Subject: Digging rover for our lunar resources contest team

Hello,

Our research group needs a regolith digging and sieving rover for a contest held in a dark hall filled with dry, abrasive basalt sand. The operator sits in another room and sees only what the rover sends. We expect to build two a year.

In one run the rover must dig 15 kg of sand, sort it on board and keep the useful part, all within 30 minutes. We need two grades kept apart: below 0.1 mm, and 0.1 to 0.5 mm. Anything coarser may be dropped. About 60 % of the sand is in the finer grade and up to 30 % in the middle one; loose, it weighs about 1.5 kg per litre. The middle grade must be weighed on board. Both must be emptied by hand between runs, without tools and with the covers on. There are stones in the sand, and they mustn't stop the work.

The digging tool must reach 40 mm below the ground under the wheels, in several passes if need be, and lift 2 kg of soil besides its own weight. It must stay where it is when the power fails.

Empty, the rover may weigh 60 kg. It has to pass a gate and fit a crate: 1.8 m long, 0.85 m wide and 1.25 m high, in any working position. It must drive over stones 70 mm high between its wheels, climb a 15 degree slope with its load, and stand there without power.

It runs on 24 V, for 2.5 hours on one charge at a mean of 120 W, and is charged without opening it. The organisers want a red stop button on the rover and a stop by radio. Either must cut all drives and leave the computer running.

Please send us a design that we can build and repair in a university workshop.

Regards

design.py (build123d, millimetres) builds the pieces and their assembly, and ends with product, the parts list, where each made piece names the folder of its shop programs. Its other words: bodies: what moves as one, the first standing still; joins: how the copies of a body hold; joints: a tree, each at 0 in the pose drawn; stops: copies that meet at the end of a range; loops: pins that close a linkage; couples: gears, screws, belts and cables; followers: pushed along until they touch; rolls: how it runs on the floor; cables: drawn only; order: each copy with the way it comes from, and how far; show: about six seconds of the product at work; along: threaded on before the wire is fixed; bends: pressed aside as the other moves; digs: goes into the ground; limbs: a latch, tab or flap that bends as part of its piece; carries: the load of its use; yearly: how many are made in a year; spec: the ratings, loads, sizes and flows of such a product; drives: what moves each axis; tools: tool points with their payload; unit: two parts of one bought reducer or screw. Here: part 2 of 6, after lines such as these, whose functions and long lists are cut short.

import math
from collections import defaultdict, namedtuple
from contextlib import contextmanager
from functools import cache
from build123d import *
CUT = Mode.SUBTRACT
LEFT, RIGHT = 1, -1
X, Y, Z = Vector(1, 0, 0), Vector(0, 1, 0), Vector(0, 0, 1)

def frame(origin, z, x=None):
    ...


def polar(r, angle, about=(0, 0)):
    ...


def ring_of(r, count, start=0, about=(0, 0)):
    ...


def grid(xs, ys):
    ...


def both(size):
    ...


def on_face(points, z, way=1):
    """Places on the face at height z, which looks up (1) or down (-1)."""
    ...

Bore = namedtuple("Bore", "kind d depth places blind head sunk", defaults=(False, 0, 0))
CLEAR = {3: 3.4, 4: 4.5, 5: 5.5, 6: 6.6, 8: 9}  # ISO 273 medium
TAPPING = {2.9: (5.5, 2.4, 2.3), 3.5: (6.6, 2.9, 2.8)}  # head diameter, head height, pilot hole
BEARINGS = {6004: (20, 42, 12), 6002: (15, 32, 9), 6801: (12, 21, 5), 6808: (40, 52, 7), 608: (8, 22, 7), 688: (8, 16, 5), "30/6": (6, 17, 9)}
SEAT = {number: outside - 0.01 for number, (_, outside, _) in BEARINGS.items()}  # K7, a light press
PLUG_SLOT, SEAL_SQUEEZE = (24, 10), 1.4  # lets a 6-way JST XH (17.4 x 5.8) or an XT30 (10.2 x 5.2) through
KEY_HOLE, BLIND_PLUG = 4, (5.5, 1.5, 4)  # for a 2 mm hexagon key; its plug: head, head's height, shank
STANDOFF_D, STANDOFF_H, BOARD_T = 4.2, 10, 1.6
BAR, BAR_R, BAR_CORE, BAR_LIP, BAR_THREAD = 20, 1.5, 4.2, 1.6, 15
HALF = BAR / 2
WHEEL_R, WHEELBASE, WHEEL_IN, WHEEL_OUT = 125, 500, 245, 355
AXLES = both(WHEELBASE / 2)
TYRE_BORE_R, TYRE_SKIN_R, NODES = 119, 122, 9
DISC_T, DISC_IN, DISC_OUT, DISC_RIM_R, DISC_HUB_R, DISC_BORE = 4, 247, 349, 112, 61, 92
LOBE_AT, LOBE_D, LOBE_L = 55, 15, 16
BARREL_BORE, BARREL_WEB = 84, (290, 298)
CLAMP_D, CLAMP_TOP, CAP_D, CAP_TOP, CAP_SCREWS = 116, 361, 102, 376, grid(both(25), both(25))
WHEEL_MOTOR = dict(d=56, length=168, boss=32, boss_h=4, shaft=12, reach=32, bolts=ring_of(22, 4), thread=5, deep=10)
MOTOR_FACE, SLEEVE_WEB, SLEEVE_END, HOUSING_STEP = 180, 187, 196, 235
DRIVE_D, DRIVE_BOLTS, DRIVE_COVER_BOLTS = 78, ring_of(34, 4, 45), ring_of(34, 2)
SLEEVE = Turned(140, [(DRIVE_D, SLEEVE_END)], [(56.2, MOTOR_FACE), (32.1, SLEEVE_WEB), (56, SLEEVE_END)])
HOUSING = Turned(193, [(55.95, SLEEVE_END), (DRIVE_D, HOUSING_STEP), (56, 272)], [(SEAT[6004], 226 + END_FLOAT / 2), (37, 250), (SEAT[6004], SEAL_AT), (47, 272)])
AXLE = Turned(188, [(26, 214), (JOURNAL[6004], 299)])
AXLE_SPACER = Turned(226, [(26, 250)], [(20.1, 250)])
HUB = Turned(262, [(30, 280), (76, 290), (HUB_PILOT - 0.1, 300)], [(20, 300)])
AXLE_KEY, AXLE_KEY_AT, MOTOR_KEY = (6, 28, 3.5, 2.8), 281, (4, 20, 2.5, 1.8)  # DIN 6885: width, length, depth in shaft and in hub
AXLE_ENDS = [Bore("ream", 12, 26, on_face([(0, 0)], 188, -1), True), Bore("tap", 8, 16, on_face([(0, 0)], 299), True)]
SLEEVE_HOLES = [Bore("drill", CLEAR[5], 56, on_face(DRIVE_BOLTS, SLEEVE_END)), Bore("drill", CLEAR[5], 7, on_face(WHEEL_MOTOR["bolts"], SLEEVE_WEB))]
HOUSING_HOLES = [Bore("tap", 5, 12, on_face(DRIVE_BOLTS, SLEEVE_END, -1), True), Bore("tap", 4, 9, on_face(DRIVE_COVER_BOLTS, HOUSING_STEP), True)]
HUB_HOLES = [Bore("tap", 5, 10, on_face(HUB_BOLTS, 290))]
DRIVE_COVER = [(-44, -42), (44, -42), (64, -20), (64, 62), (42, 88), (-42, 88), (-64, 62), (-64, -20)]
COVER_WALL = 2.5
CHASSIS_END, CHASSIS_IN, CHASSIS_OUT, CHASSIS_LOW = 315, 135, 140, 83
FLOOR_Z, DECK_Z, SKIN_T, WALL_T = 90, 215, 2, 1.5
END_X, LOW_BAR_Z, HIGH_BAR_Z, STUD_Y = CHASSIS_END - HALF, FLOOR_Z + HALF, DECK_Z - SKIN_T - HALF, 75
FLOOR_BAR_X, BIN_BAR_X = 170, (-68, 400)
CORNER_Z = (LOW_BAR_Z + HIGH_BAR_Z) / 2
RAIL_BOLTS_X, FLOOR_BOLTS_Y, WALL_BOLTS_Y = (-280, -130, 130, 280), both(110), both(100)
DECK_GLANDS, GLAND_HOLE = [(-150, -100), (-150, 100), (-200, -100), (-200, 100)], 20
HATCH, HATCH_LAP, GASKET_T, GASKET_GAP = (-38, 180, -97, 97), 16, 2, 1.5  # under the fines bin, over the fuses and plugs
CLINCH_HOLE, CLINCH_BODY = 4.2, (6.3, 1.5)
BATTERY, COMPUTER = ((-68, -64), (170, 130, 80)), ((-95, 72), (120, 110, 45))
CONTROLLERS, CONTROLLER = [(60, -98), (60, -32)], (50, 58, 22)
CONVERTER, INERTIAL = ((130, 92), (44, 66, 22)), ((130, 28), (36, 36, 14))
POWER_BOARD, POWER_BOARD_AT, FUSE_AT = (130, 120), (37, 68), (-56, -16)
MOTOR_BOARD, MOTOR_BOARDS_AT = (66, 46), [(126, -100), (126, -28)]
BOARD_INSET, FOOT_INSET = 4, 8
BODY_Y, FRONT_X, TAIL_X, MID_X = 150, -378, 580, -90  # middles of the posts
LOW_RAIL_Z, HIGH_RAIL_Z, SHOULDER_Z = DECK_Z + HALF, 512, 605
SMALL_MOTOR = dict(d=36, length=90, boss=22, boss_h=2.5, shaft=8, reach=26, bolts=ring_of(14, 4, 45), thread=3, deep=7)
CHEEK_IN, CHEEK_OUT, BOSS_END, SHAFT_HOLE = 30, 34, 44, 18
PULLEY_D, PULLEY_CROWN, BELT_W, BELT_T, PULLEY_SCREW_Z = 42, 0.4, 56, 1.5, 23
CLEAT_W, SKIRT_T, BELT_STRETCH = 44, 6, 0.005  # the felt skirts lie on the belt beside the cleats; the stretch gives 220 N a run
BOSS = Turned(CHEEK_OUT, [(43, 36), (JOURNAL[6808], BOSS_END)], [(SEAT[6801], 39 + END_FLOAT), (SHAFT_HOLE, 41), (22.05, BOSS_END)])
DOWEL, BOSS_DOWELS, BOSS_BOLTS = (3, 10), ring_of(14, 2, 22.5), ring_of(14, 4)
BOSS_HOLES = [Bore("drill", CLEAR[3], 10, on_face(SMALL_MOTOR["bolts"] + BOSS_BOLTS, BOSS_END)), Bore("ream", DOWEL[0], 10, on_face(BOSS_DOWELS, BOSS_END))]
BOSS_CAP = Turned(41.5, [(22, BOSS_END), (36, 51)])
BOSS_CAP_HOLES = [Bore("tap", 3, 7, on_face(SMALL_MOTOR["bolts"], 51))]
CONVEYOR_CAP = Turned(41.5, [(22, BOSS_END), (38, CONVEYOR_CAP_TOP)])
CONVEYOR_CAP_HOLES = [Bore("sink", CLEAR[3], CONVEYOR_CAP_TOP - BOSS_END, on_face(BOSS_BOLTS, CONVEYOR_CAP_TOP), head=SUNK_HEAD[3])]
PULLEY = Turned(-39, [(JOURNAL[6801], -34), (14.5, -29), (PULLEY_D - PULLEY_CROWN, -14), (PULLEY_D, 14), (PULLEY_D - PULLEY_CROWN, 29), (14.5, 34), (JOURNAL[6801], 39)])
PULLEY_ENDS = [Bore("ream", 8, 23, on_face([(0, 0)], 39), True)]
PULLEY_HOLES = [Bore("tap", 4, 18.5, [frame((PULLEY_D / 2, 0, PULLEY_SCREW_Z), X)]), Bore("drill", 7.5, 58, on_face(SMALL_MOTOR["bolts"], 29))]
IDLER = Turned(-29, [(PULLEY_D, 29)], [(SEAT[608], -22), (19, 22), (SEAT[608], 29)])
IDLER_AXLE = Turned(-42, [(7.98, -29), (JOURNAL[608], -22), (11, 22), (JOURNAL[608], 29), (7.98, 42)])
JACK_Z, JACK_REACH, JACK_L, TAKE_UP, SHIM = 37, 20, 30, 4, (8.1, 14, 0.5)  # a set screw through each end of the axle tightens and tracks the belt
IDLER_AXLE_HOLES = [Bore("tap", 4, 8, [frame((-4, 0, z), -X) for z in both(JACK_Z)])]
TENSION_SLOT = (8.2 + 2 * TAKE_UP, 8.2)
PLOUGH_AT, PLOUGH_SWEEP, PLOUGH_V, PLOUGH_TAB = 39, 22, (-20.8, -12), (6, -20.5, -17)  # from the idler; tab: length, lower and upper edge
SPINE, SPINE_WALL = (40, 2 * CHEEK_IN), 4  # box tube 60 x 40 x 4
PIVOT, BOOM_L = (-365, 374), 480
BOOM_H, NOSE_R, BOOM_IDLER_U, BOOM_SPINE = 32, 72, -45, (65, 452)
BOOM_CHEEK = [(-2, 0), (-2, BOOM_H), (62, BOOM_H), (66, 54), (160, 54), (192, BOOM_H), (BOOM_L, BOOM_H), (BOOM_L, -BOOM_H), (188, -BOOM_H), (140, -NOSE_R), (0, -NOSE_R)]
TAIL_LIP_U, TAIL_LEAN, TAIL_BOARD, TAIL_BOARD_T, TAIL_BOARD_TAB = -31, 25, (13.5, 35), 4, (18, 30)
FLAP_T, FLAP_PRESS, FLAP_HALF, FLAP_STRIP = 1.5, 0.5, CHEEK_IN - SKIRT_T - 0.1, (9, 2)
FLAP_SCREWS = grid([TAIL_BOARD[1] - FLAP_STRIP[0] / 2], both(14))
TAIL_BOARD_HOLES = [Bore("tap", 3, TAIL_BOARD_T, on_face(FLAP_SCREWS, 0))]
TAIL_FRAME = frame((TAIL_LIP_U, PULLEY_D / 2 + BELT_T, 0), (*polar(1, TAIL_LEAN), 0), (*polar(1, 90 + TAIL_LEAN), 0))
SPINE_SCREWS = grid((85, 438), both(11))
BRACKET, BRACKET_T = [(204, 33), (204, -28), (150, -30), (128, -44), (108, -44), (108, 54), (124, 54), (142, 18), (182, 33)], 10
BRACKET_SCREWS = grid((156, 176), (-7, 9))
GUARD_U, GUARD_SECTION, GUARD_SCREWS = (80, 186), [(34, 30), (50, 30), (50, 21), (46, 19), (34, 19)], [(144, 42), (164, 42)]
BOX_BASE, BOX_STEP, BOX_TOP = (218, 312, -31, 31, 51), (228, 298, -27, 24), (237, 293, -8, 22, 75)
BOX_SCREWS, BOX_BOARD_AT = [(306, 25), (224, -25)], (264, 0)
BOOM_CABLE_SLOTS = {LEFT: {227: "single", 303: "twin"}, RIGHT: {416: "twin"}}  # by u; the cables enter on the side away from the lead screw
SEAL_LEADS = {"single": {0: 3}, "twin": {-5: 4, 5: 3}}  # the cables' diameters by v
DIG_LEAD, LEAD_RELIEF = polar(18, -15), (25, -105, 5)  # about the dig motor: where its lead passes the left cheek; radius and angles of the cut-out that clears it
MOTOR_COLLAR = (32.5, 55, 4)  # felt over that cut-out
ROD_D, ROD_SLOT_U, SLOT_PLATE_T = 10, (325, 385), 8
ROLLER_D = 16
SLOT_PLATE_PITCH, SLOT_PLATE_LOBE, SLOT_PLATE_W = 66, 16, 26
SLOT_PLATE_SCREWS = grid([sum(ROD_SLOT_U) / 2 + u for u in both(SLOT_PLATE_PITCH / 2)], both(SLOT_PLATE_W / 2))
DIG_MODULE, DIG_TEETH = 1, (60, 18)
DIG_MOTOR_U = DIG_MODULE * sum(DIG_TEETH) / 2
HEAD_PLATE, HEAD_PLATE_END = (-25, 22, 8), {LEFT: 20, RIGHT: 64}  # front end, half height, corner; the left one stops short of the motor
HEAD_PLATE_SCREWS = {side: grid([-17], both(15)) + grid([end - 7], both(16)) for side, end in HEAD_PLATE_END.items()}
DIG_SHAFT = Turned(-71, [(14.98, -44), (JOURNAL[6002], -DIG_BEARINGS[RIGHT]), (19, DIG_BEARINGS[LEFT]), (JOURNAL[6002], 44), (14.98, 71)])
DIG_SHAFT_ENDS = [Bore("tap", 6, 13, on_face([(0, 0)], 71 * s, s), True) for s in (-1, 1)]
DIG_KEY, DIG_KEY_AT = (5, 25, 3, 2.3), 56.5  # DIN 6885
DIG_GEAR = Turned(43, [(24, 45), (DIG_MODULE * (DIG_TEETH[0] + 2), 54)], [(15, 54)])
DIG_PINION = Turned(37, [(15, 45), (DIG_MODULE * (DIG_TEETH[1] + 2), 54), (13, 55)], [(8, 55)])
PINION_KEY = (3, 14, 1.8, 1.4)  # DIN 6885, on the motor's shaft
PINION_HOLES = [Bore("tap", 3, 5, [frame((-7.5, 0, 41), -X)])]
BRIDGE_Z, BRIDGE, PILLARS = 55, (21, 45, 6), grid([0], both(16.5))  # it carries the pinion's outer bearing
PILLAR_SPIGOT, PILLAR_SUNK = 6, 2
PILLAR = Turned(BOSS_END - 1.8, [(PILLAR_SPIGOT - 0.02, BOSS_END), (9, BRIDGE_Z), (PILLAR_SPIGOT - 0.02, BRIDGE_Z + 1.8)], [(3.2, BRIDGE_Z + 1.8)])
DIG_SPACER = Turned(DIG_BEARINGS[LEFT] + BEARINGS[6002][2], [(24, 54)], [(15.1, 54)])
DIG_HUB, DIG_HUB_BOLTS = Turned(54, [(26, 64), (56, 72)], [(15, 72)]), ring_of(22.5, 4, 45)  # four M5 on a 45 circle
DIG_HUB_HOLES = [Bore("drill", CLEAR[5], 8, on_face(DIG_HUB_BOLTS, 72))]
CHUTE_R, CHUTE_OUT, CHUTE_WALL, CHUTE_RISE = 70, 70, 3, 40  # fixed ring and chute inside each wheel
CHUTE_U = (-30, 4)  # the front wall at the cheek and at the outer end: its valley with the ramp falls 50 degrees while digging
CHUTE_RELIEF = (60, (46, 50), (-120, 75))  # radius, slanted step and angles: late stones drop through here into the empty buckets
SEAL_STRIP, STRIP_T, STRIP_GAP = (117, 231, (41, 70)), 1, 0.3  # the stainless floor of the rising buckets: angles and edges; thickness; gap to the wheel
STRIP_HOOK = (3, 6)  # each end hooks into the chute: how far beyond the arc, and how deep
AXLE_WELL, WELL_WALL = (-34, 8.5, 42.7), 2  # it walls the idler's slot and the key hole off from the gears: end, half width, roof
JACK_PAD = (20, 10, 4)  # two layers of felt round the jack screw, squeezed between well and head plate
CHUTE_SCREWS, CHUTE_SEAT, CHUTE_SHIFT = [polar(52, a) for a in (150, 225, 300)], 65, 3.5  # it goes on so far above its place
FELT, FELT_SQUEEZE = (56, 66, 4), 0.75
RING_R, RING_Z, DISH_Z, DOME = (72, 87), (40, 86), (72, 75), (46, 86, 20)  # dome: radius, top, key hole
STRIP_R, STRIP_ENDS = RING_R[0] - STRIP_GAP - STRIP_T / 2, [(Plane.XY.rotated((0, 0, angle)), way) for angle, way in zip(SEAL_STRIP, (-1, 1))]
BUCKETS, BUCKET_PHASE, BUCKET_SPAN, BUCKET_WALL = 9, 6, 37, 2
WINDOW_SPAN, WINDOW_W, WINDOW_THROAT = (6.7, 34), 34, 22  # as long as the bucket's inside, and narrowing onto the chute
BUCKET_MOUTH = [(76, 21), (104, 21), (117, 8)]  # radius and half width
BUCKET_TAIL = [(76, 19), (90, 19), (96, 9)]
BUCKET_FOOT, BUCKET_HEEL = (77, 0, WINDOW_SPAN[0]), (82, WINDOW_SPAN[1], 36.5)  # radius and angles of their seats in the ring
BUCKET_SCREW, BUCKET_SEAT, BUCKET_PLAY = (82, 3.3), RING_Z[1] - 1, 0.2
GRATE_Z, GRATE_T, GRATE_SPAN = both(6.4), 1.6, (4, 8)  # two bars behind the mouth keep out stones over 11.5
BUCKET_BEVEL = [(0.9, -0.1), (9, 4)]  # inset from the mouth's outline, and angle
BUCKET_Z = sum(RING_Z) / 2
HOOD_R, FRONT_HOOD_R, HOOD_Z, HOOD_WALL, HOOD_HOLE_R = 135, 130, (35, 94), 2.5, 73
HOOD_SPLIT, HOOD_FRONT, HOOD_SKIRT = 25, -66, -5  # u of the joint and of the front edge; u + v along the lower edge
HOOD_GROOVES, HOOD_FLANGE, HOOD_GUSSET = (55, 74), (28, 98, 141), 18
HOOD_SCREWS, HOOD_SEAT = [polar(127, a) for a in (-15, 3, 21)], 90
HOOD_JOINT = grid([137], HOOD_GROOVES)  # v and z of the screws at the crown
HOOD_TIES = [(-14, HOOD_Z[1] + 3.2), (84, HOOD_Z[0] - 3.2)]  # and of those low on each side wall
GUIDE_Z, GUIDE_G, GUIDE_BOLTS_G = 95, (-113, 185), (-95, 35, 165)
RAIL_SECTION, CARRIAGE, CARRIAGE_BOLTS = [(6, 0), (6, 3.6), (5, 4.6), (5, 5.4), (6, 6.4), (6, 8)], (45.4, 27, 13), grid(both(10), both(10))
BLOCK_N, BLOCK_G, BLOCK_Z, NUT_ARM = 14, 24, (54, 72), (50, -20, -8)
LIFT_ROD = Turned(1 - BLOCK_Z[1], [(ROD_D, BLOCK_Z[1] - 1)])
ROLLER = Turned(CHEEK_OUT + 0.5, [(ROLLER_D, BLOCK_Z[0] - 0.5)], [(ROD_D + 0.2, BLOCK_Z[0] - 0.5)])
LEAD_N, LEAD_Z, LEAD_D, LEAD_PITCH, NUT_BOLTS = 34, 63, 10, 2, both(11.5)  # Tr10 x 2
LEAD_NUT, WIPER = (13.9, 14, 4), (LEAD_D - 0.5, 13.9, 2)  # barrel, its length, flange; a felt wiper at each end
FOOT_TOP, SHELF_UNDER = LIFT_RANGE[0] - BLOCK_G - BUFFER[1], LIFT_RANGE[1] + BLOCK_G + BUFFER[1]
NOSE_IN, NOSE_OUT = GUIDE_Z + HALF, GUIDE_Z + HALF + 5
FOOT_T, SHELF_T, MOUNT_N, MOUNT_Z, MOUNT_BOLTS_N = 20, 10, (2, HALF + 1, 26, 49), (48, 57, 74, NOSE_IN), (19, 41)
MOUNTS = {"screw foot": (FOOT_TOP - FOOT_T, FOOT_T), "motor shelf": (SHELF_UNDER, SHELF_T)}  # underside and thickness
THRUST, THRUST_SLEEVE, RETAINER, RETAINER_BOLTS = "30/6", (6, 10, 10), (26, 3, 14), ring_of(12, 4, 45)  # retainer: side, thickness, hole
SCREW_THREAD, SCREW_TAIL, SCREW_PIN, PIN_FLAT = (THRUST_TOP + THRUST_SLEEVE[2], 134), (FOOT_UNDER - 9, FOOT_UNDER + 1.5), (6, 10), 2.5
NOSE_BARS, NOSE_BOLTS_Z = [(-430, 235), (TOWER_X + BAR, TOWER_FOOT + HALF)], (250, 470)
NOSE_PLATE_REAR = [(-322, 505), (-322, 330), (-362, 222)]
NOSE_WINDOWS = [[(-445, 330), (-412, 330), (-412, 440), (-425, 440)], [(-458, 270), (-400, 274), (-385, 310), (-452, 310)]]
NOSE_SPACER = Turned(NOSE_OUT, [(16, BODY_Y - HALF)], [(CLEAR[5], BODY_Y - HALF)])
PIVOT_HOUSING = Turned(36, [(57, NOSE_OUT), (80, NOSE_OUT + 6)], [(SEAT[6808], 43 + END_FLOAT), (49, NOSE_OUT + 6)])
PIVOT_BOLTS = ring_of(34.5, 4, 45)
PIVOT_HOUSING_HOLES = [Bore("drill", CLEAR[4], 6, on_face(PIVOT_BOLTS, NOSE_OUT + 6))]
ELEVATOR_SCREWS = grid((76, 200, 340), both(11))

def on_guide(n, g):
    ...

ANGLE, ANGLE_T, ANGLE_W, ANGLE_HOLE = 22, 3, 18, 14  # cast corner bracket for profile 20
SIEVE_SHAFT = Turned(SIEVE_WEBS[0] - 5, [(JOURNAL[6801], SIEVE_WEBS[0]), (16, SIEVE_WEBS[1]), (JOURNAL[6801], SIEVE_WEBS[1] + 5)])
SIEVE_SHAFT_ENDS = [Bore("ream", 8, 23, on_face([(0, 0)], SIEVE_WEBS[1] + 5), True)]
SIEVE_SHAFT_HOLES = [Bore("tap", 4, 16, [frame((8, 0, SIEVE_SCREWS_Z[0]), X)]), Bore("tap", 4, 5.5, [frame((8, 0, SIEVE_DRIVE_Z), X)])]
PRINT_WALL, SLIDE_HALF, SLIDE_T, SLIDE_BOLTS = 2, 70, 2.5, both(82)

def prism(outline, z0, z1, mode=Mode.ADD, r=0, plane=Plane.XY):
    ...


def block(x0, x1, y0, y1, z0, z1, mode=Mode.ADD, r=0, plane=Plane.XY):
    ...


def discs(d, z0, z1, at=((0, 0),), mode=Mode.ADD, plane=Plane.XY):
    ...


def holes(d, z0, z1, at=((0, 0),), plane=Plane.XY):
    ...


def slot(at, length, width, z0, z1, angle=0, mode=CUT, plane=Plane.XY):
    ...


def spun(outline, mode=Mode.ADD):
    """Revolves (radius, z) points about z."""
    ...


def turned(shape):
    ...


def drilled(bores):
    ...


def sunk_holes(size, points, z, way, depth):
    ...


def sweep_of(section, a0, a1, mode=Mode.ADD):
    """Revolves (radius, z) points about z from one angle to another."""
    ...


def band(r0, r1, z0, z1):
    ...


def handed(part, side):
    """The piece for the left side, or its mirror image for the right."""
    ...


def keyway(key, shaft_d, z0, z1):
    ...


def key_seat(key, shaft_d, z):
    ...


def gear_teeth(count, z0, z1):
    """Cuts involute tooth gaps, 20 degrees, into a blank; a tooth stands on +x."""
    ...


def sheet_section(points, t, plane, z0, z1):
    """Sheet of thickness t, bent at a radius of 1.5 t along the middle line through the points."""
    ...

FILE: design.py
@cache
def make_clamp_ring():
    low, lobes = DISC_OUT + DISC_T, ring_of(LOBE_AT, NODES)
    with BuildPart() as clamp:
        discs(CLAMP_D, low, CLAMP_TOP)
        discs(LOBE_D, low, CLAMP_TOP, lobes)
        holes(BARREL_BORE - 6, low, CLAMP_TOP)
        discs(10, low, CLAMP_TOP, CAP_SCREWS)
        holes(TAPPING[2.9][2], low, CLAMP_TOP, CAP_SCREWS)
        holes(3.8, low, CLAMP_TOP, lobes)
        holes(7.2, CLAMP_TOP - 3, CLAMP_TOP, lobes)
    return clamp.part


@cache
def make_hub_cap():
    with BuildPart() as cap:
        discs(CAP_D, CLAMP_TOP, CAP_TOP)
        chamfer(cap.edges().group_by(Axis.Z)[-1], 5)
        holes(CAP_D - 14, CLAMP_TOP, CAP_TOP - 3)
        discs(10, CLAMP_TOP, CAP_TOP - 1, CAP_SCREWS)
        holes(3.2, CLAMP_TOP, CAP_TOP, CAP_SCREWS)
        holes(6, CAP_TOP - 2.5, CAP_TOP, CAP_SCREWS)
    return cap.part


@cache
def make_turned(name):
    """A piece that is turned and then only drilled."""
    shape, *bores = LATHE_PIECES[name]
    with BuildPart() as piece:
        turned(shape)
        for group in bores:
            drilled(group)
    return piece.part


LATHE_PIECES = {  # shape, holes on the axis, other holes
    "motor sleeve": (SLEEVE, [], SLEEVE_HOLES),
    "bearing housing": (HOUSING, [], HOUSING_HOLES),
    "axle spacer": (AXLE_SPACER, [], []),
    "bearing boss": (BOSS, [], BOSS_HOLES),
    "boss cap": (BOSS_CAP, [], BOSS_CAP_HOLES),
    "conveyor cap": (CONVEYOR_CAP, [], CONVEYOR_CAP_HOLES),
    "drive pulley": (PULLEY, PULLEY_ENDS, PULLEY_HOLES),
    "idler pulley": (IDLER, [], []),
    "idler axle": (IDLER_AXLE, [], IDLER_AXLE_HOLES),
    "bridge pillar": (PILLAR, [], []),
    "lift roller": (ROLLER, [], []),
    "lift rod": (LIFT_ROD, [], []),
    "nose spacer": (NOSE_SPACER, [], []),
    "pivot housing": (PIVOT_HOUSING, [], PIVOT_HOUSING_HOLES),
    "sieve shaft": (SIEVE_SHAFT, SIEVE_SHAFT_ENDS, SIEVE_SHAFT_HOLES),
}
MOTOR_SLOT = (AXLE.start + 8, 32, MOTOR_KEY[0])  # open slot for the motor shaft's key: middle, length, width


@cache
def make_axle():
    with BuildPart() as axle:
        turned(AXLE)
        drilled(AXLE_ENDS)
        key_seat(AXLE_KEY, 20, AXLE_KEY_AT)
        slot((0, MOTOR_SLOT[0]), *MOTOR_SLOT[1:], 4, 14, 90, plane=Plane.YZ)
    return axle.part


@cache
def make_wheel_hub():
    with BuildPart() as hub:
        turned(HUB)
        keyway(AXLE_KEY, 20, HUB.start, HUB.outside[-1][1])
        drilled(HUB_HOLES)
    return hub.part


@cache
def make_drive_cover():
    end = HOUSING_STEP + 3
    with BuildPart() as cover:
        prism(DRIVE_COVER, CHASSIS_OUT, end)
        chamfer(cover.edges().group_by(Axis.Z)[-1], 2)
        with BuildSketch(Plane.XY.offset(CHASSIS_OUT)):
            Polygon(*DRIVE_COVER, align=None)
            offset(amount=-COVER_WALL, kind=Kind.INTERSECTION)
        extrude(amount=HOUSING_STEP - CHASSIS_OUT, mode=CUT)
        holes(56.5, HOUSING_STEP, end)
        holes(CLEAR[4], HOUSING_STEP, end, DRIVE_COVER_BOLTS)
    return cover.part


# ======== Chassis

def corners(size, at, inset):
    return grid([at[0] + x for x in both(size[0] / 2 - inset)], [at[1] + y for y in both(size[1] / 2 - inset)])


def side_plate_holes(side):
    bars = grid(both(END_X), (LOW_BAR_Z, HIGH_BAR_Z)) + grid(both(FLOOR_BAR_X), [LOW_BAR_Z]) + [(side * BIN_BAR_X[0], LOW_RAIL_Z)]
    drives = [(x + dx, WHEEL_R + dz) for x in AXLES for dx, dz in DRIVE_BOLTS]
    thick = CHASSIS_OUT - CHASSIS_IN
    return [sunk_holes(5, bars + grid(both(END_X), [CORNER_Z]), CHASSIS_OUT, 1, thick), Bore("drill", CLEAR[5], thick, on_face(drives, CHASSIS_OUT))]


@cache
def make_side_plate(side):
    with BuildPart() as plate:
        block(*both(CHASSIS_END), CHASSIS_LOW, DECK_Z + BAR, CHASSIS_IN, CHASSIS_OUT, r=3)
        holes(WHEEL_MOTOR["d"] + 0.6, CHASSIS_IN, CHASSIS_OUT, grid(AXLES, [WHEEL_R]))
        holes(CLEAR[5], CHASSIS_IN, CHASSIS_OUT, grid(RAIL_BOLTS_X, [LOW_RAIL_Z]))
        drilled(side_plate_holes(side))
    return plate.part


FLOOR_BOLTS = grid((*both(END_X), *both(FLOOR_BAR_X)), FLOOR_BOLTS_Y)
UNITS = {"Battery": (BATTERY[1], [BATTERY[0]]), "Computer": (COMPUTER[1], [COMPUTER[0]]), "Wheel controller": (CONTROLLER, CONTROLLERS),
         "Converter": (CONVERTER[1], [CONVERTER[0]]), "Inertial unit": (INERTIAL[1], [INERTIAL[0]])}
FLOOR_BOARDS = [("Power board", POWER_BOARD, POWER_BOARD_AT, 0), *[("Motor board", MOTOR_BOARD, at, 90) for at in MOTOR_BOARDS_AT]]


def unit_feet(size, at=(0, 0)):
    """Four screws in a large unit, two across the corners of a small one."""
    feet = corners(size, at, FOOT_INSET)
    return feet if size[0] > 100 else feet[::3]


def board_feet(size, at=(0, 0), turn=0):
    return corners(size[::-1] if turn else size, at, BOARD_INSET)


@cache
def make_floor():
    with BuildPart() as floor:
        block(*both(CHASSIS_END), *both(CHASSIS_IN - 0.3), 0, SKIN_T, r=2)
        holes(CLEAR[5], 0, SKIN_T, FLOOR_BOLTS)
        holes(CLEAR[4], 0, SKIN_T, [p for size, middles in UNITS.values() for at in middles for p in unit_feet(size, at)])
        holes(STANDOFF_D, 0, SKIN_T, [p for _, size, at, turn in FLOOR_BOARDS for p in board_feet(size, at, turn)])
    return floor.part


DECK_BOLTS, DECK_HANGERS = grid(both(END_X), FLOOR_BOLTS_Y), grid(BIN_BAR_X[:1], FLOOR_BOLTS_Y)


def round_hatch(by):
    return [edge + by * s for edge, s in zip(HATCH, both(1) * 2)]


HATCH_SCREWS = grid(round_hatch(HATCH_LAP / 2)[:2], (0, *round_hatch(HATCH_LAP / 2)[2:])) + grid([sum(HATCH[:2]) / 2], round_hatch(HATCH_LAP / 2)[2:])


@cache
def make_deck():
    with BuildPart() as deck:
        block(*both(CHASSIS_END), *both(CHASSIS_IN - 0.3), 0, SKIN_T, r=2)
        holes(CLEAR[5], 0, SKIN_T, DECK_BOLTS + DECK_HANGERS + grid([-END_X], both(CHEEK_OUT + ANGLE_HOLE)))
        holes(GLAND_HOLE, 0, SKIN_T, DECK_GLANDS)
        block(*HATCH, 0, SKIN_T, CUT, 10)
        holes(CLINCH_HOLE, 0, SKIN_T, HATCH_SCREWS)
    return deck.part


@cache
def make_hatch_lid():
    with BuildPart() as lid:
        block(*round_hatch(HATCH_LAP), 0, SKIN_T, r=8)
        holes(CLEAR[3], 0, SKIN_T, HATCH_SCREWS)
    return lid.part


@cache
def make_hatch_gasket():
    with BuildPart() as gasket:
        block(*round_hatch(HATCH_LAP), 0, GASKET_T, r=8)
        block(*HATCH, 0, GASKET_T, CUT, 10)
        holes(CLEAR[3], 0, GASKET_T, HATCH_SCREWS)
    return gasket.part


@cache
def make_end_wall():
    with BuildPart() as wall:
        block(*both(CHASSIS_IN - 0.3), FLOOR_Z + 0.3, HIGH_BAR_Z + HALF - 0.3, 0, WALL_T, r=2)
        holes(CLEAR[5], 0, WALL_T, grid(WALL_BOLTS_Y, (LOW_BAR_Z, HIGH_BAR_Z)))
    return wall.part


@cache
def make_board(size):
    with BuildPart() as board:
        block(*both(size[0] / 2), *both(size[1] / 2), 0, BOARD_T, r=2)
        holes(3.2, 0, BOARD_T, board_feet(size))
        if size == POWER_BOARD:
            holes(2.4, 0, BOARD_T, [FUSE_AT])  # the fuse holder's peg
    return board.part


# ======== Boom

def about(at, points):
    return [(at[0] + x, at[1] + y) for x, y in points]


def plough_tab(play):
    """Its outline, from the idler's axis."""
    length, low, high = PLOUGH_TAB
    return [(PLOUGH_AT + a * (length / 2 + play), v) for a, v in ((-1, low - play), (1, low - play), (1, high + play), (-1, high + play))]


def boss_holes(at, side):
    """In a conveyor's cheek: the right boss is held by the motor's screws, the left one by its own, with key holes between them."""
    thick, inner, bolts = CHEEK_OUT - CHEEK_IN, CHEEK_IN * side, about(at, SMALL_MOTOR["bolts"])
    dowels = Bore("ream", DOWEL[0], thick, on_face(about(at, [(x, y * side) for x, y in BOSS_DOWELS]), inner, -side))
    if side == RIGHT:
        return [sunk_holes(3, bolts, inner, -side, thick), dowels]
    return [Bore("tap", 3, thick, on_face(about(at, BOSS_BOLTS), inner, -side)), Bore("drill", CLEAR[3], thick, on_face(bolts, inner, -side)), dowels]


def boom_cheek_holes(side):
    thick, inner, outer = CHEEK_OUT - CHEEK_IN, CHEEK_IN * side, CHEEK_OUT * side
    bores = [*boss_holes((BOOM_L, 0), side), sunk_holes(4, HEAD_PLATE_SCREWS[side], inner, -side, thick),
             sunk_holes(4, SPINE_SCREWS, outer, side, thick), Bore("tap", 4, thick, on_face(HOOD_SCREWS + CHUTE_SCREWS, outer, side))]
    if side == LEFT:
        bores += [Bore("tap", 3, thick, on_face(BOX_SCREWS, outer)), Bore("drill", STANDOFF_D, thick, on_face(board_feet(MOTOR_BOARD, BOX_BOARD_AT), outer))]
    return bores


ROD_SLOT = ((sum(ROD_SLOT_U) / 2, 0), ROD_SLOT_U[1] - ROD_SLOT_U[0])


@cache
def make_boom_cheek(side):
    z = sorted((CHEEK_IN * side, CHEEK_OUT * side))
    with BuildPart() as relief:
        sweep_of(band(SMALL_MOTOR["d"] / 4, LEAD_RELIEF[0], *z), *LEAD_RELIEF[1:])
    with BuildPart() as cheek:
        discs(2 * NOSE_R, *z)
        block(CHUTE_U[0], NOSE_R, BOOM_H, NOSE_R, *z, CUT)  # the chute's window
        prism(BOOM_CHEEK, *z)
        discs(2 * BOOM_H, *z, [(BOOM_L, 0)])
        holes(27, *z)
        holes(SMALL_MOTOR["d"] + 1, *z, [(DIG_MOTOR_U, 0)])
        holes(SHAFT_HOLE, *z, [(BOOM_L, 0)])
        holes(CLEAR[4], *z, BRACKET_SCREWS + SLOT_PLATE_SCREWS)
        holes(4, *z, GUARD_SCREWS)
        slot((BOOM_IDLER_U, 0), *TENSION_SLOT, *z)
        slot(ROD_SLOT[0], ROD_SLOT[1] + ROD_D + 2, ROD_D + 2, *z)
        prism(about((BOOM_IDLER_U, 0), plough_tab(0.15)), *z, CUT)
        block(TAIL_BOARD_TAB[0] - 0.1, TAIL_BOARD_TAB[1] + 0.1, *both(CHEEK_OUT), -TAIL_BOARD_T - 0.1, 0.1, CUT, plane=Plane(TAIL_FRAME))
        for u in BOOM_CABLE_SLOTS[side]:
            slot((u, 0), *PLUG_SLOT, *z, 90)
        if side == LEFT:
            with Locations((DIG_MOTOR_U, 0)):
                add(relief.part, mode=CUT)
        drilled(boom_cheek_holes(side))
    return cheek.part


def spine_taps(points):
    return [Bore("tap", 4, SPINE_WALL, on_face(points, CHEEK_IN * s, s)) for s in (1, -1)]


BOOM_SPINE_HOLES = spine_taps(SPINE_SCREWS + BRACKET_SCREWS + SLOT_PLATE_SCREWS)
BOOM_SPINE_HOLES += [Bore("drill", CLEAR[5], SPINE_WALL, on_face(HOOD_SCREWS[1:2], CHEEK_IN * s, s)) for s in (1, -1)]  # room for a screw's tip
ELEVATOR_SPINE_HOLES = spine_taps(ELEVATOR_SCREWS)


def box_tube(ends):
    block(*ends, *both(SPINE[0] / 2), *both(SPINE[1] / 2))
    block(*ends, *both(SPINE[0] / 2 - SPINE_WALL), *both(SPINE[1] / 2 - SPINE_WALL), CUT)


@cache
def make_boom_spine():
    with BuildPart() as spine:
        box_tube(BOOM_SPINE)
        slot(ROD_SLOT[0], ROD_SLOT[1] + ROD_D + 2, ROD_D + 2, *both(CHEEK_IN))
        for side, stations in BOOM_CABLE_SLOTS.items():
            for u in stations:
                slot((u, 0), *PLUG_SLOT, *sorted((0, CHEEK_IN * side)), 90)
        drilled(BOOM_SPINE_HOLES)
    return spine.part


@cache
def make_cable_seal(kind):
    """Slit from each hole to its edge: it goes round the leads after their plugs have passed the slot."""
    length, width = (size + SEAL_SQUEEZE for size in PLUG_SLOT)
    z = (CHEEK_IN - SPINE_WALL, CHEEK_OUT)
    with BuildPart() as seal:
        slot((0, 0), length, width, *z, 90, Mode.ADD)
        for v, d in SEAL_LEADS[kind].items():
            holes(d, *z, [(0, v)])
            block(0, width, v - 0.2, v + 0.2, *z, CUT)
    return seal.part


@cache
def make_motor_collar():
    (bore, d, t), plate_end = MOTOR_COLLAR, HEAD_PLATE_END[LEFT] - DIG_MOTOR_U
    with BuildPart() as collar:
        discs(d, 0, t)
        holes(bore, 0, t)
        holes(4, 0, t, [DIG_LEAD])
        block(-d, plate_end, -d, d, 0, t, CUT)
        block(-d, 0, *both(0.2), 0, t, CUT)
    return collar.part


@cache
def make_plough():
    """Turns what falls into a belt's loop off the return run, ahead of the idler."""
    half, edge = PLOUGH_TAB[0] / 2, CHEEK_IN - 0.2
    with BuildPart() as plough:
        prism([(PLOUGH_AT + x, y) for x, y in ((half, edge), (PLOUGH_SWEEP + half, 0), (half, -edge), (-half, -edge), (PLOUGH_SWEEP - half, 0), (-half, edge))], -PLOUGH_V[1], -PLOUGH_V[0], plane=Plane.XZ)
        for s in (-1, 1):
            prism(plough_tab(0), *sorted((s * (edge - 0.5), s * (CHEEK_OUT - 0.5))))
    return plough.part


@cache
def make_boom_skirt():
    with BuildPart() as skirt:
        block(BOOM_IDLER_U, BOOM_L, PULLEY_D / 2 + BELT_T, BOOM_H, 0, SKIRT_T)
    return skirt.part


@cache
def make_tail_board():
    with BuildPart() as board:
        block(*TAIL_BOARD, *both(CHEEK_IN - 0.1), -TAIL_BOARD_T, 0)
        block(*TAIL_BOARD_TAB, *both(CHEEK_OUT - 0.5), -TAIL_BOARD_T, 0)
        drilled(TAIL_BOARD_HOLES)
    return board.part


@cache
def make_tail_flap():
    """It trails on the belt between the skirts, with a shoulder on each, and rides over the cleats."""
    shoulder = (BOOM_H - PULLEY_D / 2 - BELT_T) / math.cos(math.radians(TAIL_LEAN))
    with BuildPart() as flap:
        block(-FLAP_PRESS, TAIL_BOARD[1], *both(FLAP_HALF), 0, FLAP_T)
        block(shoulder, TAIL_BOARD[1], *both(CHEEK_IN - 0.3), 0, FLAP_T)
        holes(CLEAR[3], 0, FLAP_T, FLAP_SCREWS)
    return flap.part


@cache
def make_flap_strip():
    width, t = FLAP_STRIP
    with BuildPart() as strip:
        block(TAIL_BOARD[1] - width, TAIL_BOARD[1], *both(CHEEK_IN - 1), 0, t, r=1)
        holes(CLEAR[3], 0, t, FLAP_SCREWS)
    return strip.part


def slot_plate_outline():
    with BuildSketch() as outline:
        Rectangle(SLOT_PLATE_PITCH, SLOT_PLATE_W)
        for u in both(SLOT_PLATE_PITCH / 2):
            with Locations((u, 0)):
                SlotCenterToCenter(SLOT_PLATE_W, SLOT_PLATE_LOBE, rotation=90)
        fillet([v for v in outline.vertices() if abs(v.X) < ROD_SLOT[1] / 2 + 1], 4.5)
    return outline.sketch


SLOT_PLATE_HOLES = [Bore("drill", CLEAR[4], SLOT_PLATE_T, on_face(grid(both(SLOT_PLATE_PITCH / 2), both(SLOT_PLATE_W / 2)), SLOT_PLATE_T))]
LIFT_SLOT = ((0, 0), ROD_SLOT[1] + ROLLER_D + 0.1, ROLLER_D + 0.1)


@cache
def make_slot_plate():
    outline = slot_plate_outline()
    with BuildPart() as plate:
        extrude(outline, amount=SLOT_PLATE_T)
        slot(*LIFT_SLOT, 0, SLOT_PLATE_T)
        drilled(SLOT_PLATE_HOLES)
    return plate.part


def head_plate_outline(side):
    (front, half, corner), end = HEAD_PLATE, HEAD_PLATE_END[side]
    with BuildSketch() as outline:
        with Locations(((front + end) / 2, 0)):
            RectangleRounded(end - front, 2 * half, corner)
    return outline.sketch


HEAD_PLATE_T = BOSS_END - CHEEK_OUT


def head_plate_bores(side):
    """Round pockets from the face on the cheek, which is the top: middle, diameter, depth."""
    motor = (DIG_MOTOR_U, 0)
    if side == LEFT:
        return [((0, 0), SEAT[6002], HEAD_PLATE_T)]
    return [((0, 0), SEAT[6002], BEARINGS[6002][2]), ((0, 0), 27, HEAD_PLATE_T), (motor, 22.05, 3), (motor, DIG_PINION.outside[1][0] + 0.4, HEAD_PLATE_T)]


def head_plate_holes(side):
    motor = Bore("counter", CLEAR[3], HEAD_PLATE_T, on_face(about((DIG_MOTOR_U, 0), SMALL_MOTOR["bolts"]), 0, -1), head=6, sunk=3.5)
    pillars = Bore("tap", 3, HEAD_PLATE_T, on_face(about((DIG_MOTOR_U, 0), PILLARS), 0, -1), head=PILLAR_SPIGOT, sunk=PILLAR_SUNK)
    return [Bore("tap", 4, HEAD_PLATE_T, on_face(HEAD_PLATE_SCREWS[side], HEAD_PLATE_T))] + [motor, pillars] * (side == RIGHT)


@cache
def make_head_plate(side):
    outline = head_plate_outline(side)
    with BuildPart() as plate:
        extrude(outline, amount=HEAD_PLATE_T)
        for at, d, depth in head_plate_bores(side):
            holes(d, HEAD_PLATE_T - depth, HEAD_PLATE_T, [at])
        drilled(head_plate_holes(side))
    return plate.part


def bridge_outline():
    with BuildSketch() as outline:
        RectangleRounded(*BRIDGE[:2], 6)
    return outline.sketch


BRIDGE_POCKETS = [(SEAT[688], BEARINGS[688][2]), (14, BRIDGE[2])]  # diameter and depth; the top faces the pinion
BRIDGE_HOLES = [Bore("counter", CLEAR[3], BRIDGE[2], on_face(PILLARS, BRIDGE[2]), head=PILLAR_SPIGOT, sunk=PILLAR_SUNK)]


@cache
def make_pinion_bridge():
    outline, thick = bridge_outline(), BRIDGE[2]
    with BuildPart() as bridge:
        extrude(outline, amount=thick)
        for d, depth in BRIDGE_POCKETS:
            holes(d, thick - depth, thick)
        drilled(BRIDGE_HOLES)
    return bridge.part


@cache
def make_dig_shaft():
    with BuildPart() as shaft:
        turned(DIG_SHAFT)
        drilled(DIG_SHAFT_ENDS)
        for z in both(DIG_KEY_AT):
            key_seat(DIG_KEY, 15, z)
    return shaft.part


@cache
def make_dig_gear():
    with BuildPart() as gear:
        turned(DIG_GEAR)
        keyway(DIG_KEY, 15, DIG_GEAR.start, DIG_GEAR.outside[-1][1])
        gear_teeth(DIG_TEETH[0], DIG_GEAR.outside[0][1], DIG_GEAR.outside[1][1])
    return gear.part

@cache
def make_dig_pinion():
    with BuildPart() as pinion:
        turned(DIG_PINION)
        keyway(PINION_KEY, 8, DIG_PINION.start, DIG_PINION.outside[-1][1])
        gear_teeth(DIG_TEETH[1], DIG_PINION.outside[0][1], DIG_PINION.outside[1][1])
        drilled(PINION_HOLES)
    return pinion.part


@cache
def make_dig_spacer():
    with BuildPart() as spacer:
        turned(DIG_SPACER)
        keyway(DIG_KEY, 15, DIG_SPACER.start, DIG_SPACER.outside[-1][1])
    return spacer.part


@cache
def make_dig_hub():
    with BuildPart() as hub:
        turned(DIG_HUB)
        keyway(DIG_KEY, 15, DIG_HUB.start, DIG_HUB.outside[-1][1])
        drilled(DIG_HUB_HOLES)
    return hub.part


@cache
def make_dig_chute(side):
    """Shuts the buckets from inside while they rise, leads the soil onto the belt from 50 degrees before the top, and covers the gears."""
    # Its rims are bedded on the cheek in silicone, which isn't drawn
    depth, (relief, (low, high), span) = CHUTE_OUT - CHEEK_OUT, CHUTE_RELIEF

    def funnel(wall):
        v, u = BOOM_H - wall / math.cos(math.radians(CHUTE_RISE)), [u - wall * math.hypot(depth, CHUTE_U[1] - CHUTE_U[0]) / depth for u in CHUTE_U]
        with BuildPart() as way:
            prism([(v, CHEEK_OUT), (v + depth * math.tan(math.radians(CHUTE_RISE)), CHUTE_OUT), (2 * CHUTE_R, CHUTE_OUT), (2 * CHUTE_R, CHEEK_OUT)], -CHUTE_R, CHUTE_R + 1, plane=Plane.YZ)
            prism([(u[0], CHEEK_OUT), (u[1], CHUTE_OUT), (2 * CHUTE_R, CHUTE_OUT), (2 * CHUTE_R, CHEEK_OUT)], -2 * CHUTE_R, 0, Mode.INTERSECT, plane=Plane.XZ)
        return way.part

    def stone_way(wall):
        step = 0.6 * wall
        sweep_of([(CHUTE_R + 1, low - step), (CHUTE_R, low - step), (relief - wall, high - step), (relief - wall, CHUTE_OUT), (CHUTE_R + 1, CHUTE_OUT)], span[0] - wall, span[1] + wall, CUT)
    inner, outer = funnel(CHUTE_WALL), funnel(0)
    (a0, a1, edges), (reach, deep), (end, half, roof) = SEAL_STRIP, STRIP_HOOK, AXLE_WELL
    face, bed = STRIP_R + STRIP_T / 2, STRIP_R - STRIP_T / 2
    with BuildPart() as room:
        discs(2 * (CHUTE_R - CHUTE_WALL), CHEEK_OUT, CHUTE_OUT - FELT[2] - 1.5)
        add(inner, mode=CUT)
        stone_way(CHUTE_WALL)
        block(-CHUTE_R, end + WELL_WALL, *both(half + WELL_WALL), CHEEK_OUT, roof + WELL_WALL, CUT)
        for plane, way in STRIP_ENDS:
            holes(8, CHEEK_OUT, CHUTE_OUT, [(face - deep, way * reach)], plane)
    with BuildPart() as chute:
        discs(2 * CHUTE_R, CHEEK_OUT, CHUTE_OUT)
        sweep_of(band(CHUTE_R - 1, face, *edges), span[1], 360 + span[0])  # the strip lies flush in this land
        sweep_of(band(bed, face + 1, *edges), a0, a1, CUT)
        for plane, way in STRIP_ENDS:
            near, far = (way * (reach + s * (STRIP_T / 2 + 0.3)) for s in (-1, 1))
            prism([(bed, 0), (bed, near - way), (bed - 1, near), (face - deep - 0.5, near), (face - deep - 0.5, far), (face + 1, far), (face + 1, 0)], *edges, CUT, plane=plane)
        add(outer, mode=CUT)
        stone_way(0)
        add(room.part, mode=CUT)
        discs(12, CHEEK_OUT, CHUTE_OUT, CHUTE_SCREWS)
        holes(CLEAR[4], CHEEK_OUT, CHUTE_OUT, CHUTE_SCREWS)
        holes(8, CHUTE_SEAT, CHUTE_OUT, CHUTE_SCREWS)
        holes(FELT[0] + 2, CHEEK_OUT, CHUTE_OUT)
        holes(FELT[1], CHUTE_OUT - FELT[2], CHUTE_OUT)
        block(CHUTE_WALL + 1 - CHUTE_R, end, -half, half, CHEEK_OUT, roof, CUT)
        block(end, end + WELL_WALL, -2.5 - CHUTE_SHIFT, 2.5, CHEEK_OUT, JACK_Z + 2.5, CUT)  # for the jack screw
        holes(KEY_HOLE, -CHUTE_R - 1, end, [(0, JACK_Z)], Plane.YZ)
    return handed(chute.part, side)


@cache
def make_seal_strip():
    """Rolled, with a hook at each end; about its own middle plane."""
    (a0, a1, (z0, z1)), (reach, deep) = SEAL_STRIP, STRIP_HOOK
    edges = both((z1 - z0) / 2)
    with BuildPart() as strip:
        sweep_of(band(STRIP_R - STRIP_T / 2, STRIP_R + STRIP_T / 2, *edges), a0, a1)
        for plane, way in STRIP_ENDS:
            sheet_section([(STRIP_R, 0), (STRIP_R, way * reach), (STRIP_R + STRIP_T / 2 - deep, way * reach)], STRIP_T, plane, *edges)
    return strip.part


@cache
def make_jack_pad():
    width, height, t = JACK_PAD
    with BuildPart() as pad:
        block(*both(width / 2), CHEEK_OUT, CHEEK_OUT + height, 0, t)
        holes(3.5, 0, t, [(0, JACK_Z)])
    return pad.part


@cache
def make_felt_ring():
    with BuildPart() as felt:
        discs(FELT[1], 0, FELT[2])
        holes(FELT[0] - 2 * FELT_SQUEEZE, 0, FELT[2])
    return felt.part


def ring_seat(seat, outer, play, middle=0, mode=Mode.ADD):
    """The foot or the heel of a bucket, or with no play its pocket in the ring."""
    (r, a0, a1), w, slack = seat, WINDOW_W / 2 - play, math.degrees(play / RING_R[1])
    sweep_of([(r + play, middle - w), (outer, middle - w), (outer, middle + w), (r + play, middle + w)], a0 + slack, a1 - slack, mode)


@cache
def make_bucket_wheel(side):
    (inner, outer), low, pins = RING_R, BUCKET_Z - WINDOW_W / 2, ring_of(BUCKET_SCREW[0], BUCKETS, BUCKET_SCREW[1])
    with BuildPart() as window:
        sweep_of([(inner - 1, low), (outer + 1, low), (outer + 1, low + WINDOW_W), (outer, low + WINDOW_W), (inner, low + WINDOW_THROAT), (inner - 1, low + WINDOW_THROAT)], *WINDOW_SPAN)
        for (r, a0, a1), (before, after) in ((BUCKET_FOOT, (0, 1.6)), (BUCKET_HEEL, (0.9, 0))):  # eased toward the window, so that the bucket drops straight in
            ring_seat((r, a0 - before, a1 + after), outer + 1, 0, BUCKET_Z)
    with BuildPart() as wheel:
        discs(2 * RING_R[1], *RING_Z)
        holes(2 * RING_R[0], RING_Z[0], DISH_Z[0])
        spun([(0, DISH_Z[1]), (RING_R[0] - 3, DISH_Z[1]), (RING_R[0], RING_Z[1]), (0, RING_Z[1])], CUT)
        with BuildSketch(Plane.XZ):
            with BuildLine():
                Polyline((DOME[0], DISH_Z[1]), (0, DISH_Z[1]), (0, DOME[1]))
                TangentArc((0, DOME[1]), (DOME[0], DISH_Z[1]), tangent=(1, 0))
            make_face()
        revolve(axis=Axis.Z)
        with PolarLocations(0, BUCKETS):
            add(window.part, mode=CUT)
        holes(3.2, *RING_Z, pins)
        holes(6, BUCKET_SEAT, RING_Z[1], pins)
        holes(4, RING_Z[0], RING_Z[0] + 4.6, pins)  # heat-set inserts M3
        holes(DOME[2], DISH_Z[0], DOME[1])
        holes(6, DISH_Z[0], DISH_Z[0] + 8.6, DIG_HUB_BOLTS)  # heat-set inserts M5
    return handed(wheel.part, side)


@cache
def make_bucket():
    def hull(mode, *stations):
        sections = []
        for points, wall, angle in stations:
            half = [(r - wall * (k > 0) * k / 2, w - wall * (1 if k < 2 else 0.4)) for k, (r, w) in enumerate(points)]
            with BuildSketch(Plane(origin=(0, 0, 0), x_dir=(*polar(1, angle), 0), z_dir=(*polar(1, angle - 90), 0))) as section:
                Polygon(*half, *[(r, -w) for r, w in half[::-1]], align=None)
            sections.append(section.sketch.face())
        loft(sections, ruled=True, mode=mode)
    with BuildPart() as room:
        hull(Mode.ADD, (BUCKET_MOUTH, BUCKET_WALL, -0.5), (BUCKET_TAIL, BUCKET_WALL, WINDOW_SPAN[1]))
        hull(Mode.ADD, *[(BUCKET_MOUTH, *station) for station in BUCKET_BEVEL])  # bevel of the cutting edge
        for z in GRATE_Z:
            sweep_of([(r, z + s * GRATE_T / 2) for r, s in ((RING_R[0], -1), (HOOD_R, -1), (HOOD_R, 1), (RING_R[0], 1))], *GRATE_SPAN, CUT)
    with BuildPart() as bucket:
        hull(Mode.ADD, (BUCKET_MOUTH, 0, 0), (BUCKET_TAIL, 0, BUCKET_SPAN))
        add(room.part, mode=CUT)
        holes(2 * RING_R[1], -WINDOW_W, WINDOW_W)
        sweep_of([(RING_R[1] + r, s * (BUCKET_MOUTH[0][1] - 1.5)) for r, s in ((0, -1), (2, -1), (2, 1), (0, 1))], 0.2, WINDOW_SPAN[0] - 0.2)  # sill of the mouth
        for seat in (BUCKET_FOOT, BUCKET_HEEL):  # the heel bears the digging force, the foot is pinned against tipping
            ring_seat(seat, RING_R[1] + 1, BUCKET_PLAY)
        holes(3.2, *both(WINDOW_W / 2), [polar(*BUCKET_SCREW)])
    return bucket.part


def hood_shell(u0, u1, r):
    """The ring-shaped hood between u0 and u1, above its slanted lower edge."""
    (z0, z1), t = HOOD_Z, HOOD_WALL
    crown = [p for z in HOOD_GROOVES for p in ((r, z - 2), (r - 1.2, z - 1), (r - 1.2, z + 1), (r, z + 2))]
    spun([(HOOD_HOLE_R, z0), (r, z0), *crown, (r, z1), (0, z1), (0, z1 - t), (r - t - 0.5, z1 - t), (r - t - 0.5, z0 + t), (HOOD_HOLE_R, z0 + t)])
    prism([(u0, HOOD_SKIRT - u0), (u1, HOOD_SKIRT - u1), (u1, 2 * r), (u0, 2 * r)], 0, 2 * z1, Mode.INTERSECT)


@cache
def make_rear_hood(side):
    with BuildPart() as hood:
        hood_shell(HOOD_SPLIT, HOOD_R + 1, HOOD_R)
        discs(11, HOOD_Z[0], HOOD_Z[1], HOOD_SCREWS)
        block(HOOD_SPLIT, HOOD_SPLIT + 3, HOOD_R - 4, HOOD_FLANGE[2], HOOD_Z[0], HOOD_Z[1] - 4)
        block(BRACKET[4][0] - 1, 2 * HOOD_R, BRACKET[4][1] - 1, 2 * HOOD_R / 3, 0, CHEEK_OUT + BRACKET_T, CUT)  # seat for the bracket
        holes(CLEAR[4], 0, HOOD_Z[1], HOOD_SCREWS)
        holes(8, HOOD_SEAT, HOOD_Z[1], HOOD_SCREWS)
        for (v, z), wall in zip(HOOD_TIES, (HOOD_Z[1] - 1, HOOD_Z[0] + 1)):
            block(HOOD_SPLIT, HOOD_SPLIT + 3, v - 6, v + 6, *sorted((wall, z + math.copysign(3.5, z - wall))))
        holes(3.2, HOOD_SPLIT, HOOD_SPLIT + 3, HOOD_JOINT + HOOD_TIES, Plane.YZ)
    return handed(hood.part, side)


@cache
def make_front_hood(side):
    (z0, z1), (inner, outer, top), low = HOOD_Z, HOOD_FLANGE, HOOD_SKIRT - HOOD_SPLIT
    with BuildPart() as hood:
        hood_shell(HOOD_FRONT, HOOD_SPLIT, FRONT_HOOD_R)
        for root, edge, v0 in ((z1 - 1, outer, low + 3), (z0 + 1, inner, HOOD_HOLE_R + 2)):
            prism([(HOOD_SPLIT - HOOD_GUSSET, root), (HOOD_SPLIT - 3, edge), (HOOD_SPLIT, edge), (HOOD_SPLIT, root)], 2 - FRONT_HOOD_R, -v0, plane=Plane.XZ)
        block(HOOD_SPLIT - 4, HOOD_SPLIT, FRONT_HOOD_R - 4, top, inner, outer)
        discs(8, HOOD_SPLIT - 9, HOOD_SPLIT - 1, about((-0.3, 0), HOOD_JOINT), plane=Plane.YZ)
        discs(7, HOOD_SPLIT - 12, HOOD_SPLIT, HOOD_TIES, plane=Plane.YZ)
        prism([(HOOD_SPLIT + 1, low - 1), (0, HOOD_SKIRT), (0, low - 1)], 0, outer, CUT)
        holes(TAPPING[2.9][2], HOOD_SPLIT - 9, HOOD_SPLIT, HOOD_JOINT + HOOD_TIES, Plane.YZ)
    return handed(hood.part, side)


@cache
def make_hood_bracket(side):
    z = (CHEEK_OUT, CHEEK_OUT + BRACKET_T)
    with BuildPart() as bracket:
        prism(BRACKET, *z)
        holes(2 * BUCKET_MOUTH[-1][0] + 6, *z)
        holes(CLEAR[4], *z, BRACKET_SCREWS + HOOD_SCREWS)
        holes(8, z[1] - 2.5, z[1], BRACKET_SCREWS)
    return handed(bracket.part, side)


@cache
def make_spill_guard(side):
    with BuildPart() as guard:
        prism(GUARD_SECTION, *GUARD_U, plane=Plane.YZ)
        holes(TAPPING[3.5][2], 0, CHEEK_IN, GUARD_SCREWS)
        holes(CLEAR[5], CHEEK_IN - 3, CHEEK_IN, HOOD_SCREWS[2:])  # room for a screw's tip
    return handed(guard.part, side)


@cache
def make_driver_cover():
    def hull(wall, mode):
        u0, u1, v0, v1, top = BOX_BASE
        block(u0 + wall, u1 - wall, v0 + wall, v1 - wall, CHEEK_OUT, top - wall, mode)
        with BuildSketch(Plane.XY.offset(top - wall)) as low:
            Polygon(*[(BOX_STEP[i] + wall * (1 - 2 * i), BOX_STEP[j] + wall * (5 - 2 * j)) for i, j in ((0, 2), (1, 2), (1, 3), (0, 3))], align=None)
        with BuildSketch(Plane.XY.offset(BOX_TOP[4] - wall)) as high:
            Polygon(*[(BOX_TOP[i] + wall * (1 - 2 * i), BOX_TOP[j] + wall * (5 - 2 * j)) for i, j in ((0, 2), (1, 2), (1, 3), (0, 3))], align=None)
        loft([low.sketch.face(), high.sketch.face()], ruled=True, mode=mode)
    with BuildPart() as cover:
        hull(0, Mode.ADD)
        hull(PRINT_WALL, CUT)
        discs(9, CHEEK_OUT, BOX_BASE[4], BOX_SCREWS)
        holes(CLEAR[3], CHEEK_OUT, BOX_BASE[4], BOX_SCREWS)
        holes(6, BOX_BASE[4] - 1, BOX_BASE[4], BOX_SCREWS)
    return cover.part


# ======== Boom lift

def mount_bolts(name):
    under, thick = MOUNTS[name]
    return [on_guide(n, under + thick / 2) for n in MOUNT_BOLTS_N]


def nose_plate_holes(side):
    thick, mounts = NOSE_OUT - NOSE_IN, [p for name in MOUNTS for p in mount_bolts(name) if side == LEFT]
    return [sunk_holes(5, [on_guide(0, g) for g in GUIDE_BOLTS_G] + NOSE_BARS + mounts, NOSE_OUT * side, side, thick), Bore("tap", 4, thick, on_face(about(PIVOT, PIVOT_BOLTS), NOSE_OUT * side, side))]


@cache
def make_nose_plate(side):
    z = sorted((NOSE_IN * side, NOSE_OUT * side))
    with BuildPart() as plate:
        prism([on_guide(-HALF, GUIDE_G[0]), on_guide(-HALF, GUIDE_G[1]), *NOSE_PLATE_REAR], *z, r=4)
        for window in NOSE_WINDOWS:
            prism(window, *z, CUT, 4)
        holes(PIVOT_HOUSING.outside[0][0] + 0.3, *z, [PIVOT])
        holes(CLEAR[5], *z, grid([FRONT_X], NOSE_BOLTS_Z))
        drilled(nose_plate_holes(side))
    return plate.part


BLOCK_T = BLOCK_Z[1] - BLOCK_Z[0]


def lift_block_outline(with_arm):
    n, g, (tip, low, high) = BLOCK_N, BLOCK_G, NUT_ARM
    arm = [(n - 2, -g), (n + 2, low), (tip, low), (tip, high), (n, high)] if with_arm else [(n, -g)]
    with BuildSketch() as outline:
        Polygon((-n, -g), *arm, (n, g), (-n, g), align=None)
        fillet([v for v in outline.vertices() if abs(v.Y) == g or v.X == tip], 1)
        if with_arm:
            fillet([v for v in outline.vertices() if (v.X, v.Y) in (arm[1], arm[-1])], 4.5)
    return outline.sketch


def lift_block_holes(with_arm):
    """z = 0 faces the boom, the top lies on the carriage."""
    mid, (_, low, high) = BLOCK_T / 2, NUT_ARM
    bores = [Bore("counter", CLEAR[3], BLOCK_T, on_face(CARRIAGE_BOLTS, 0, -1), head=6, sunk=5), Bore("ream", ROD_D, BLOCK_T, on_face([(0, 0)], BLOCK_T)),
             Bore("tap", 4, BLOCK_N - ROD_D / 2 + 1, [frame((-BLOCK_N, 0, mid), -X)])]
    return bores + [Bore("drill", d, high - low, [frame((LEAD_N + n, low, mid), -Y) for n in at]) for d, at in ((14, [0]), (CLEAR[3], NUT_BOLTS))] * with_arm


@cache
def make_lift_block(with_arm):
    outline = lift_block_outline(with_arm)
    with BuildPart() as piece:
        extrude(outline, amount=BLOCK_T)
        drilled(lift_block_holes(with_arm))
    return piece.part


UP_GUIDE = Plane(origin=(0, 0, 0), x_dir=X, z_dir=Y)  # its y is the guide frame's -z


def mount_outline():
    """The plan of screw foot and motor shelf: they stand on the nose plate and reach round the guide post."""
    (toe, front, heel, rear), (inner, slant, step, outer) = MOUNT_N, (-z for z in MOUNT_Z)
    with BuildSketch() as outline:
        Polygon((toe, slant), (toe, step), (front, step), (front, outer), (rear, outer), (rear, inner), (heel, inner), align=None)  # the slant clears the driver cover
        fillet([v for v in outline.vertices() if (v.X, v.Y) == (front, step)], 4.5)
        fillet([v for v in outline.vertices() if v.X == toe or v.Y == inner], 2)
    return outline.sketch


LEAD_AT = (LEAD_N, -LEAD_Z)
WIPER_SUNK = FOOT_TOP - SCREW_THREAD[0] + WIPER[2]
MOUNT_POCKETS = {"screw foot": [(14, WIPER_SUNK), (12, FOOT_T)], "motor shelf": [(22.05, 3)]}  # diameter and depth
THRUST_SEAT = (SEAT[THRUST], BEARINGS[THRUST][2])  # from below
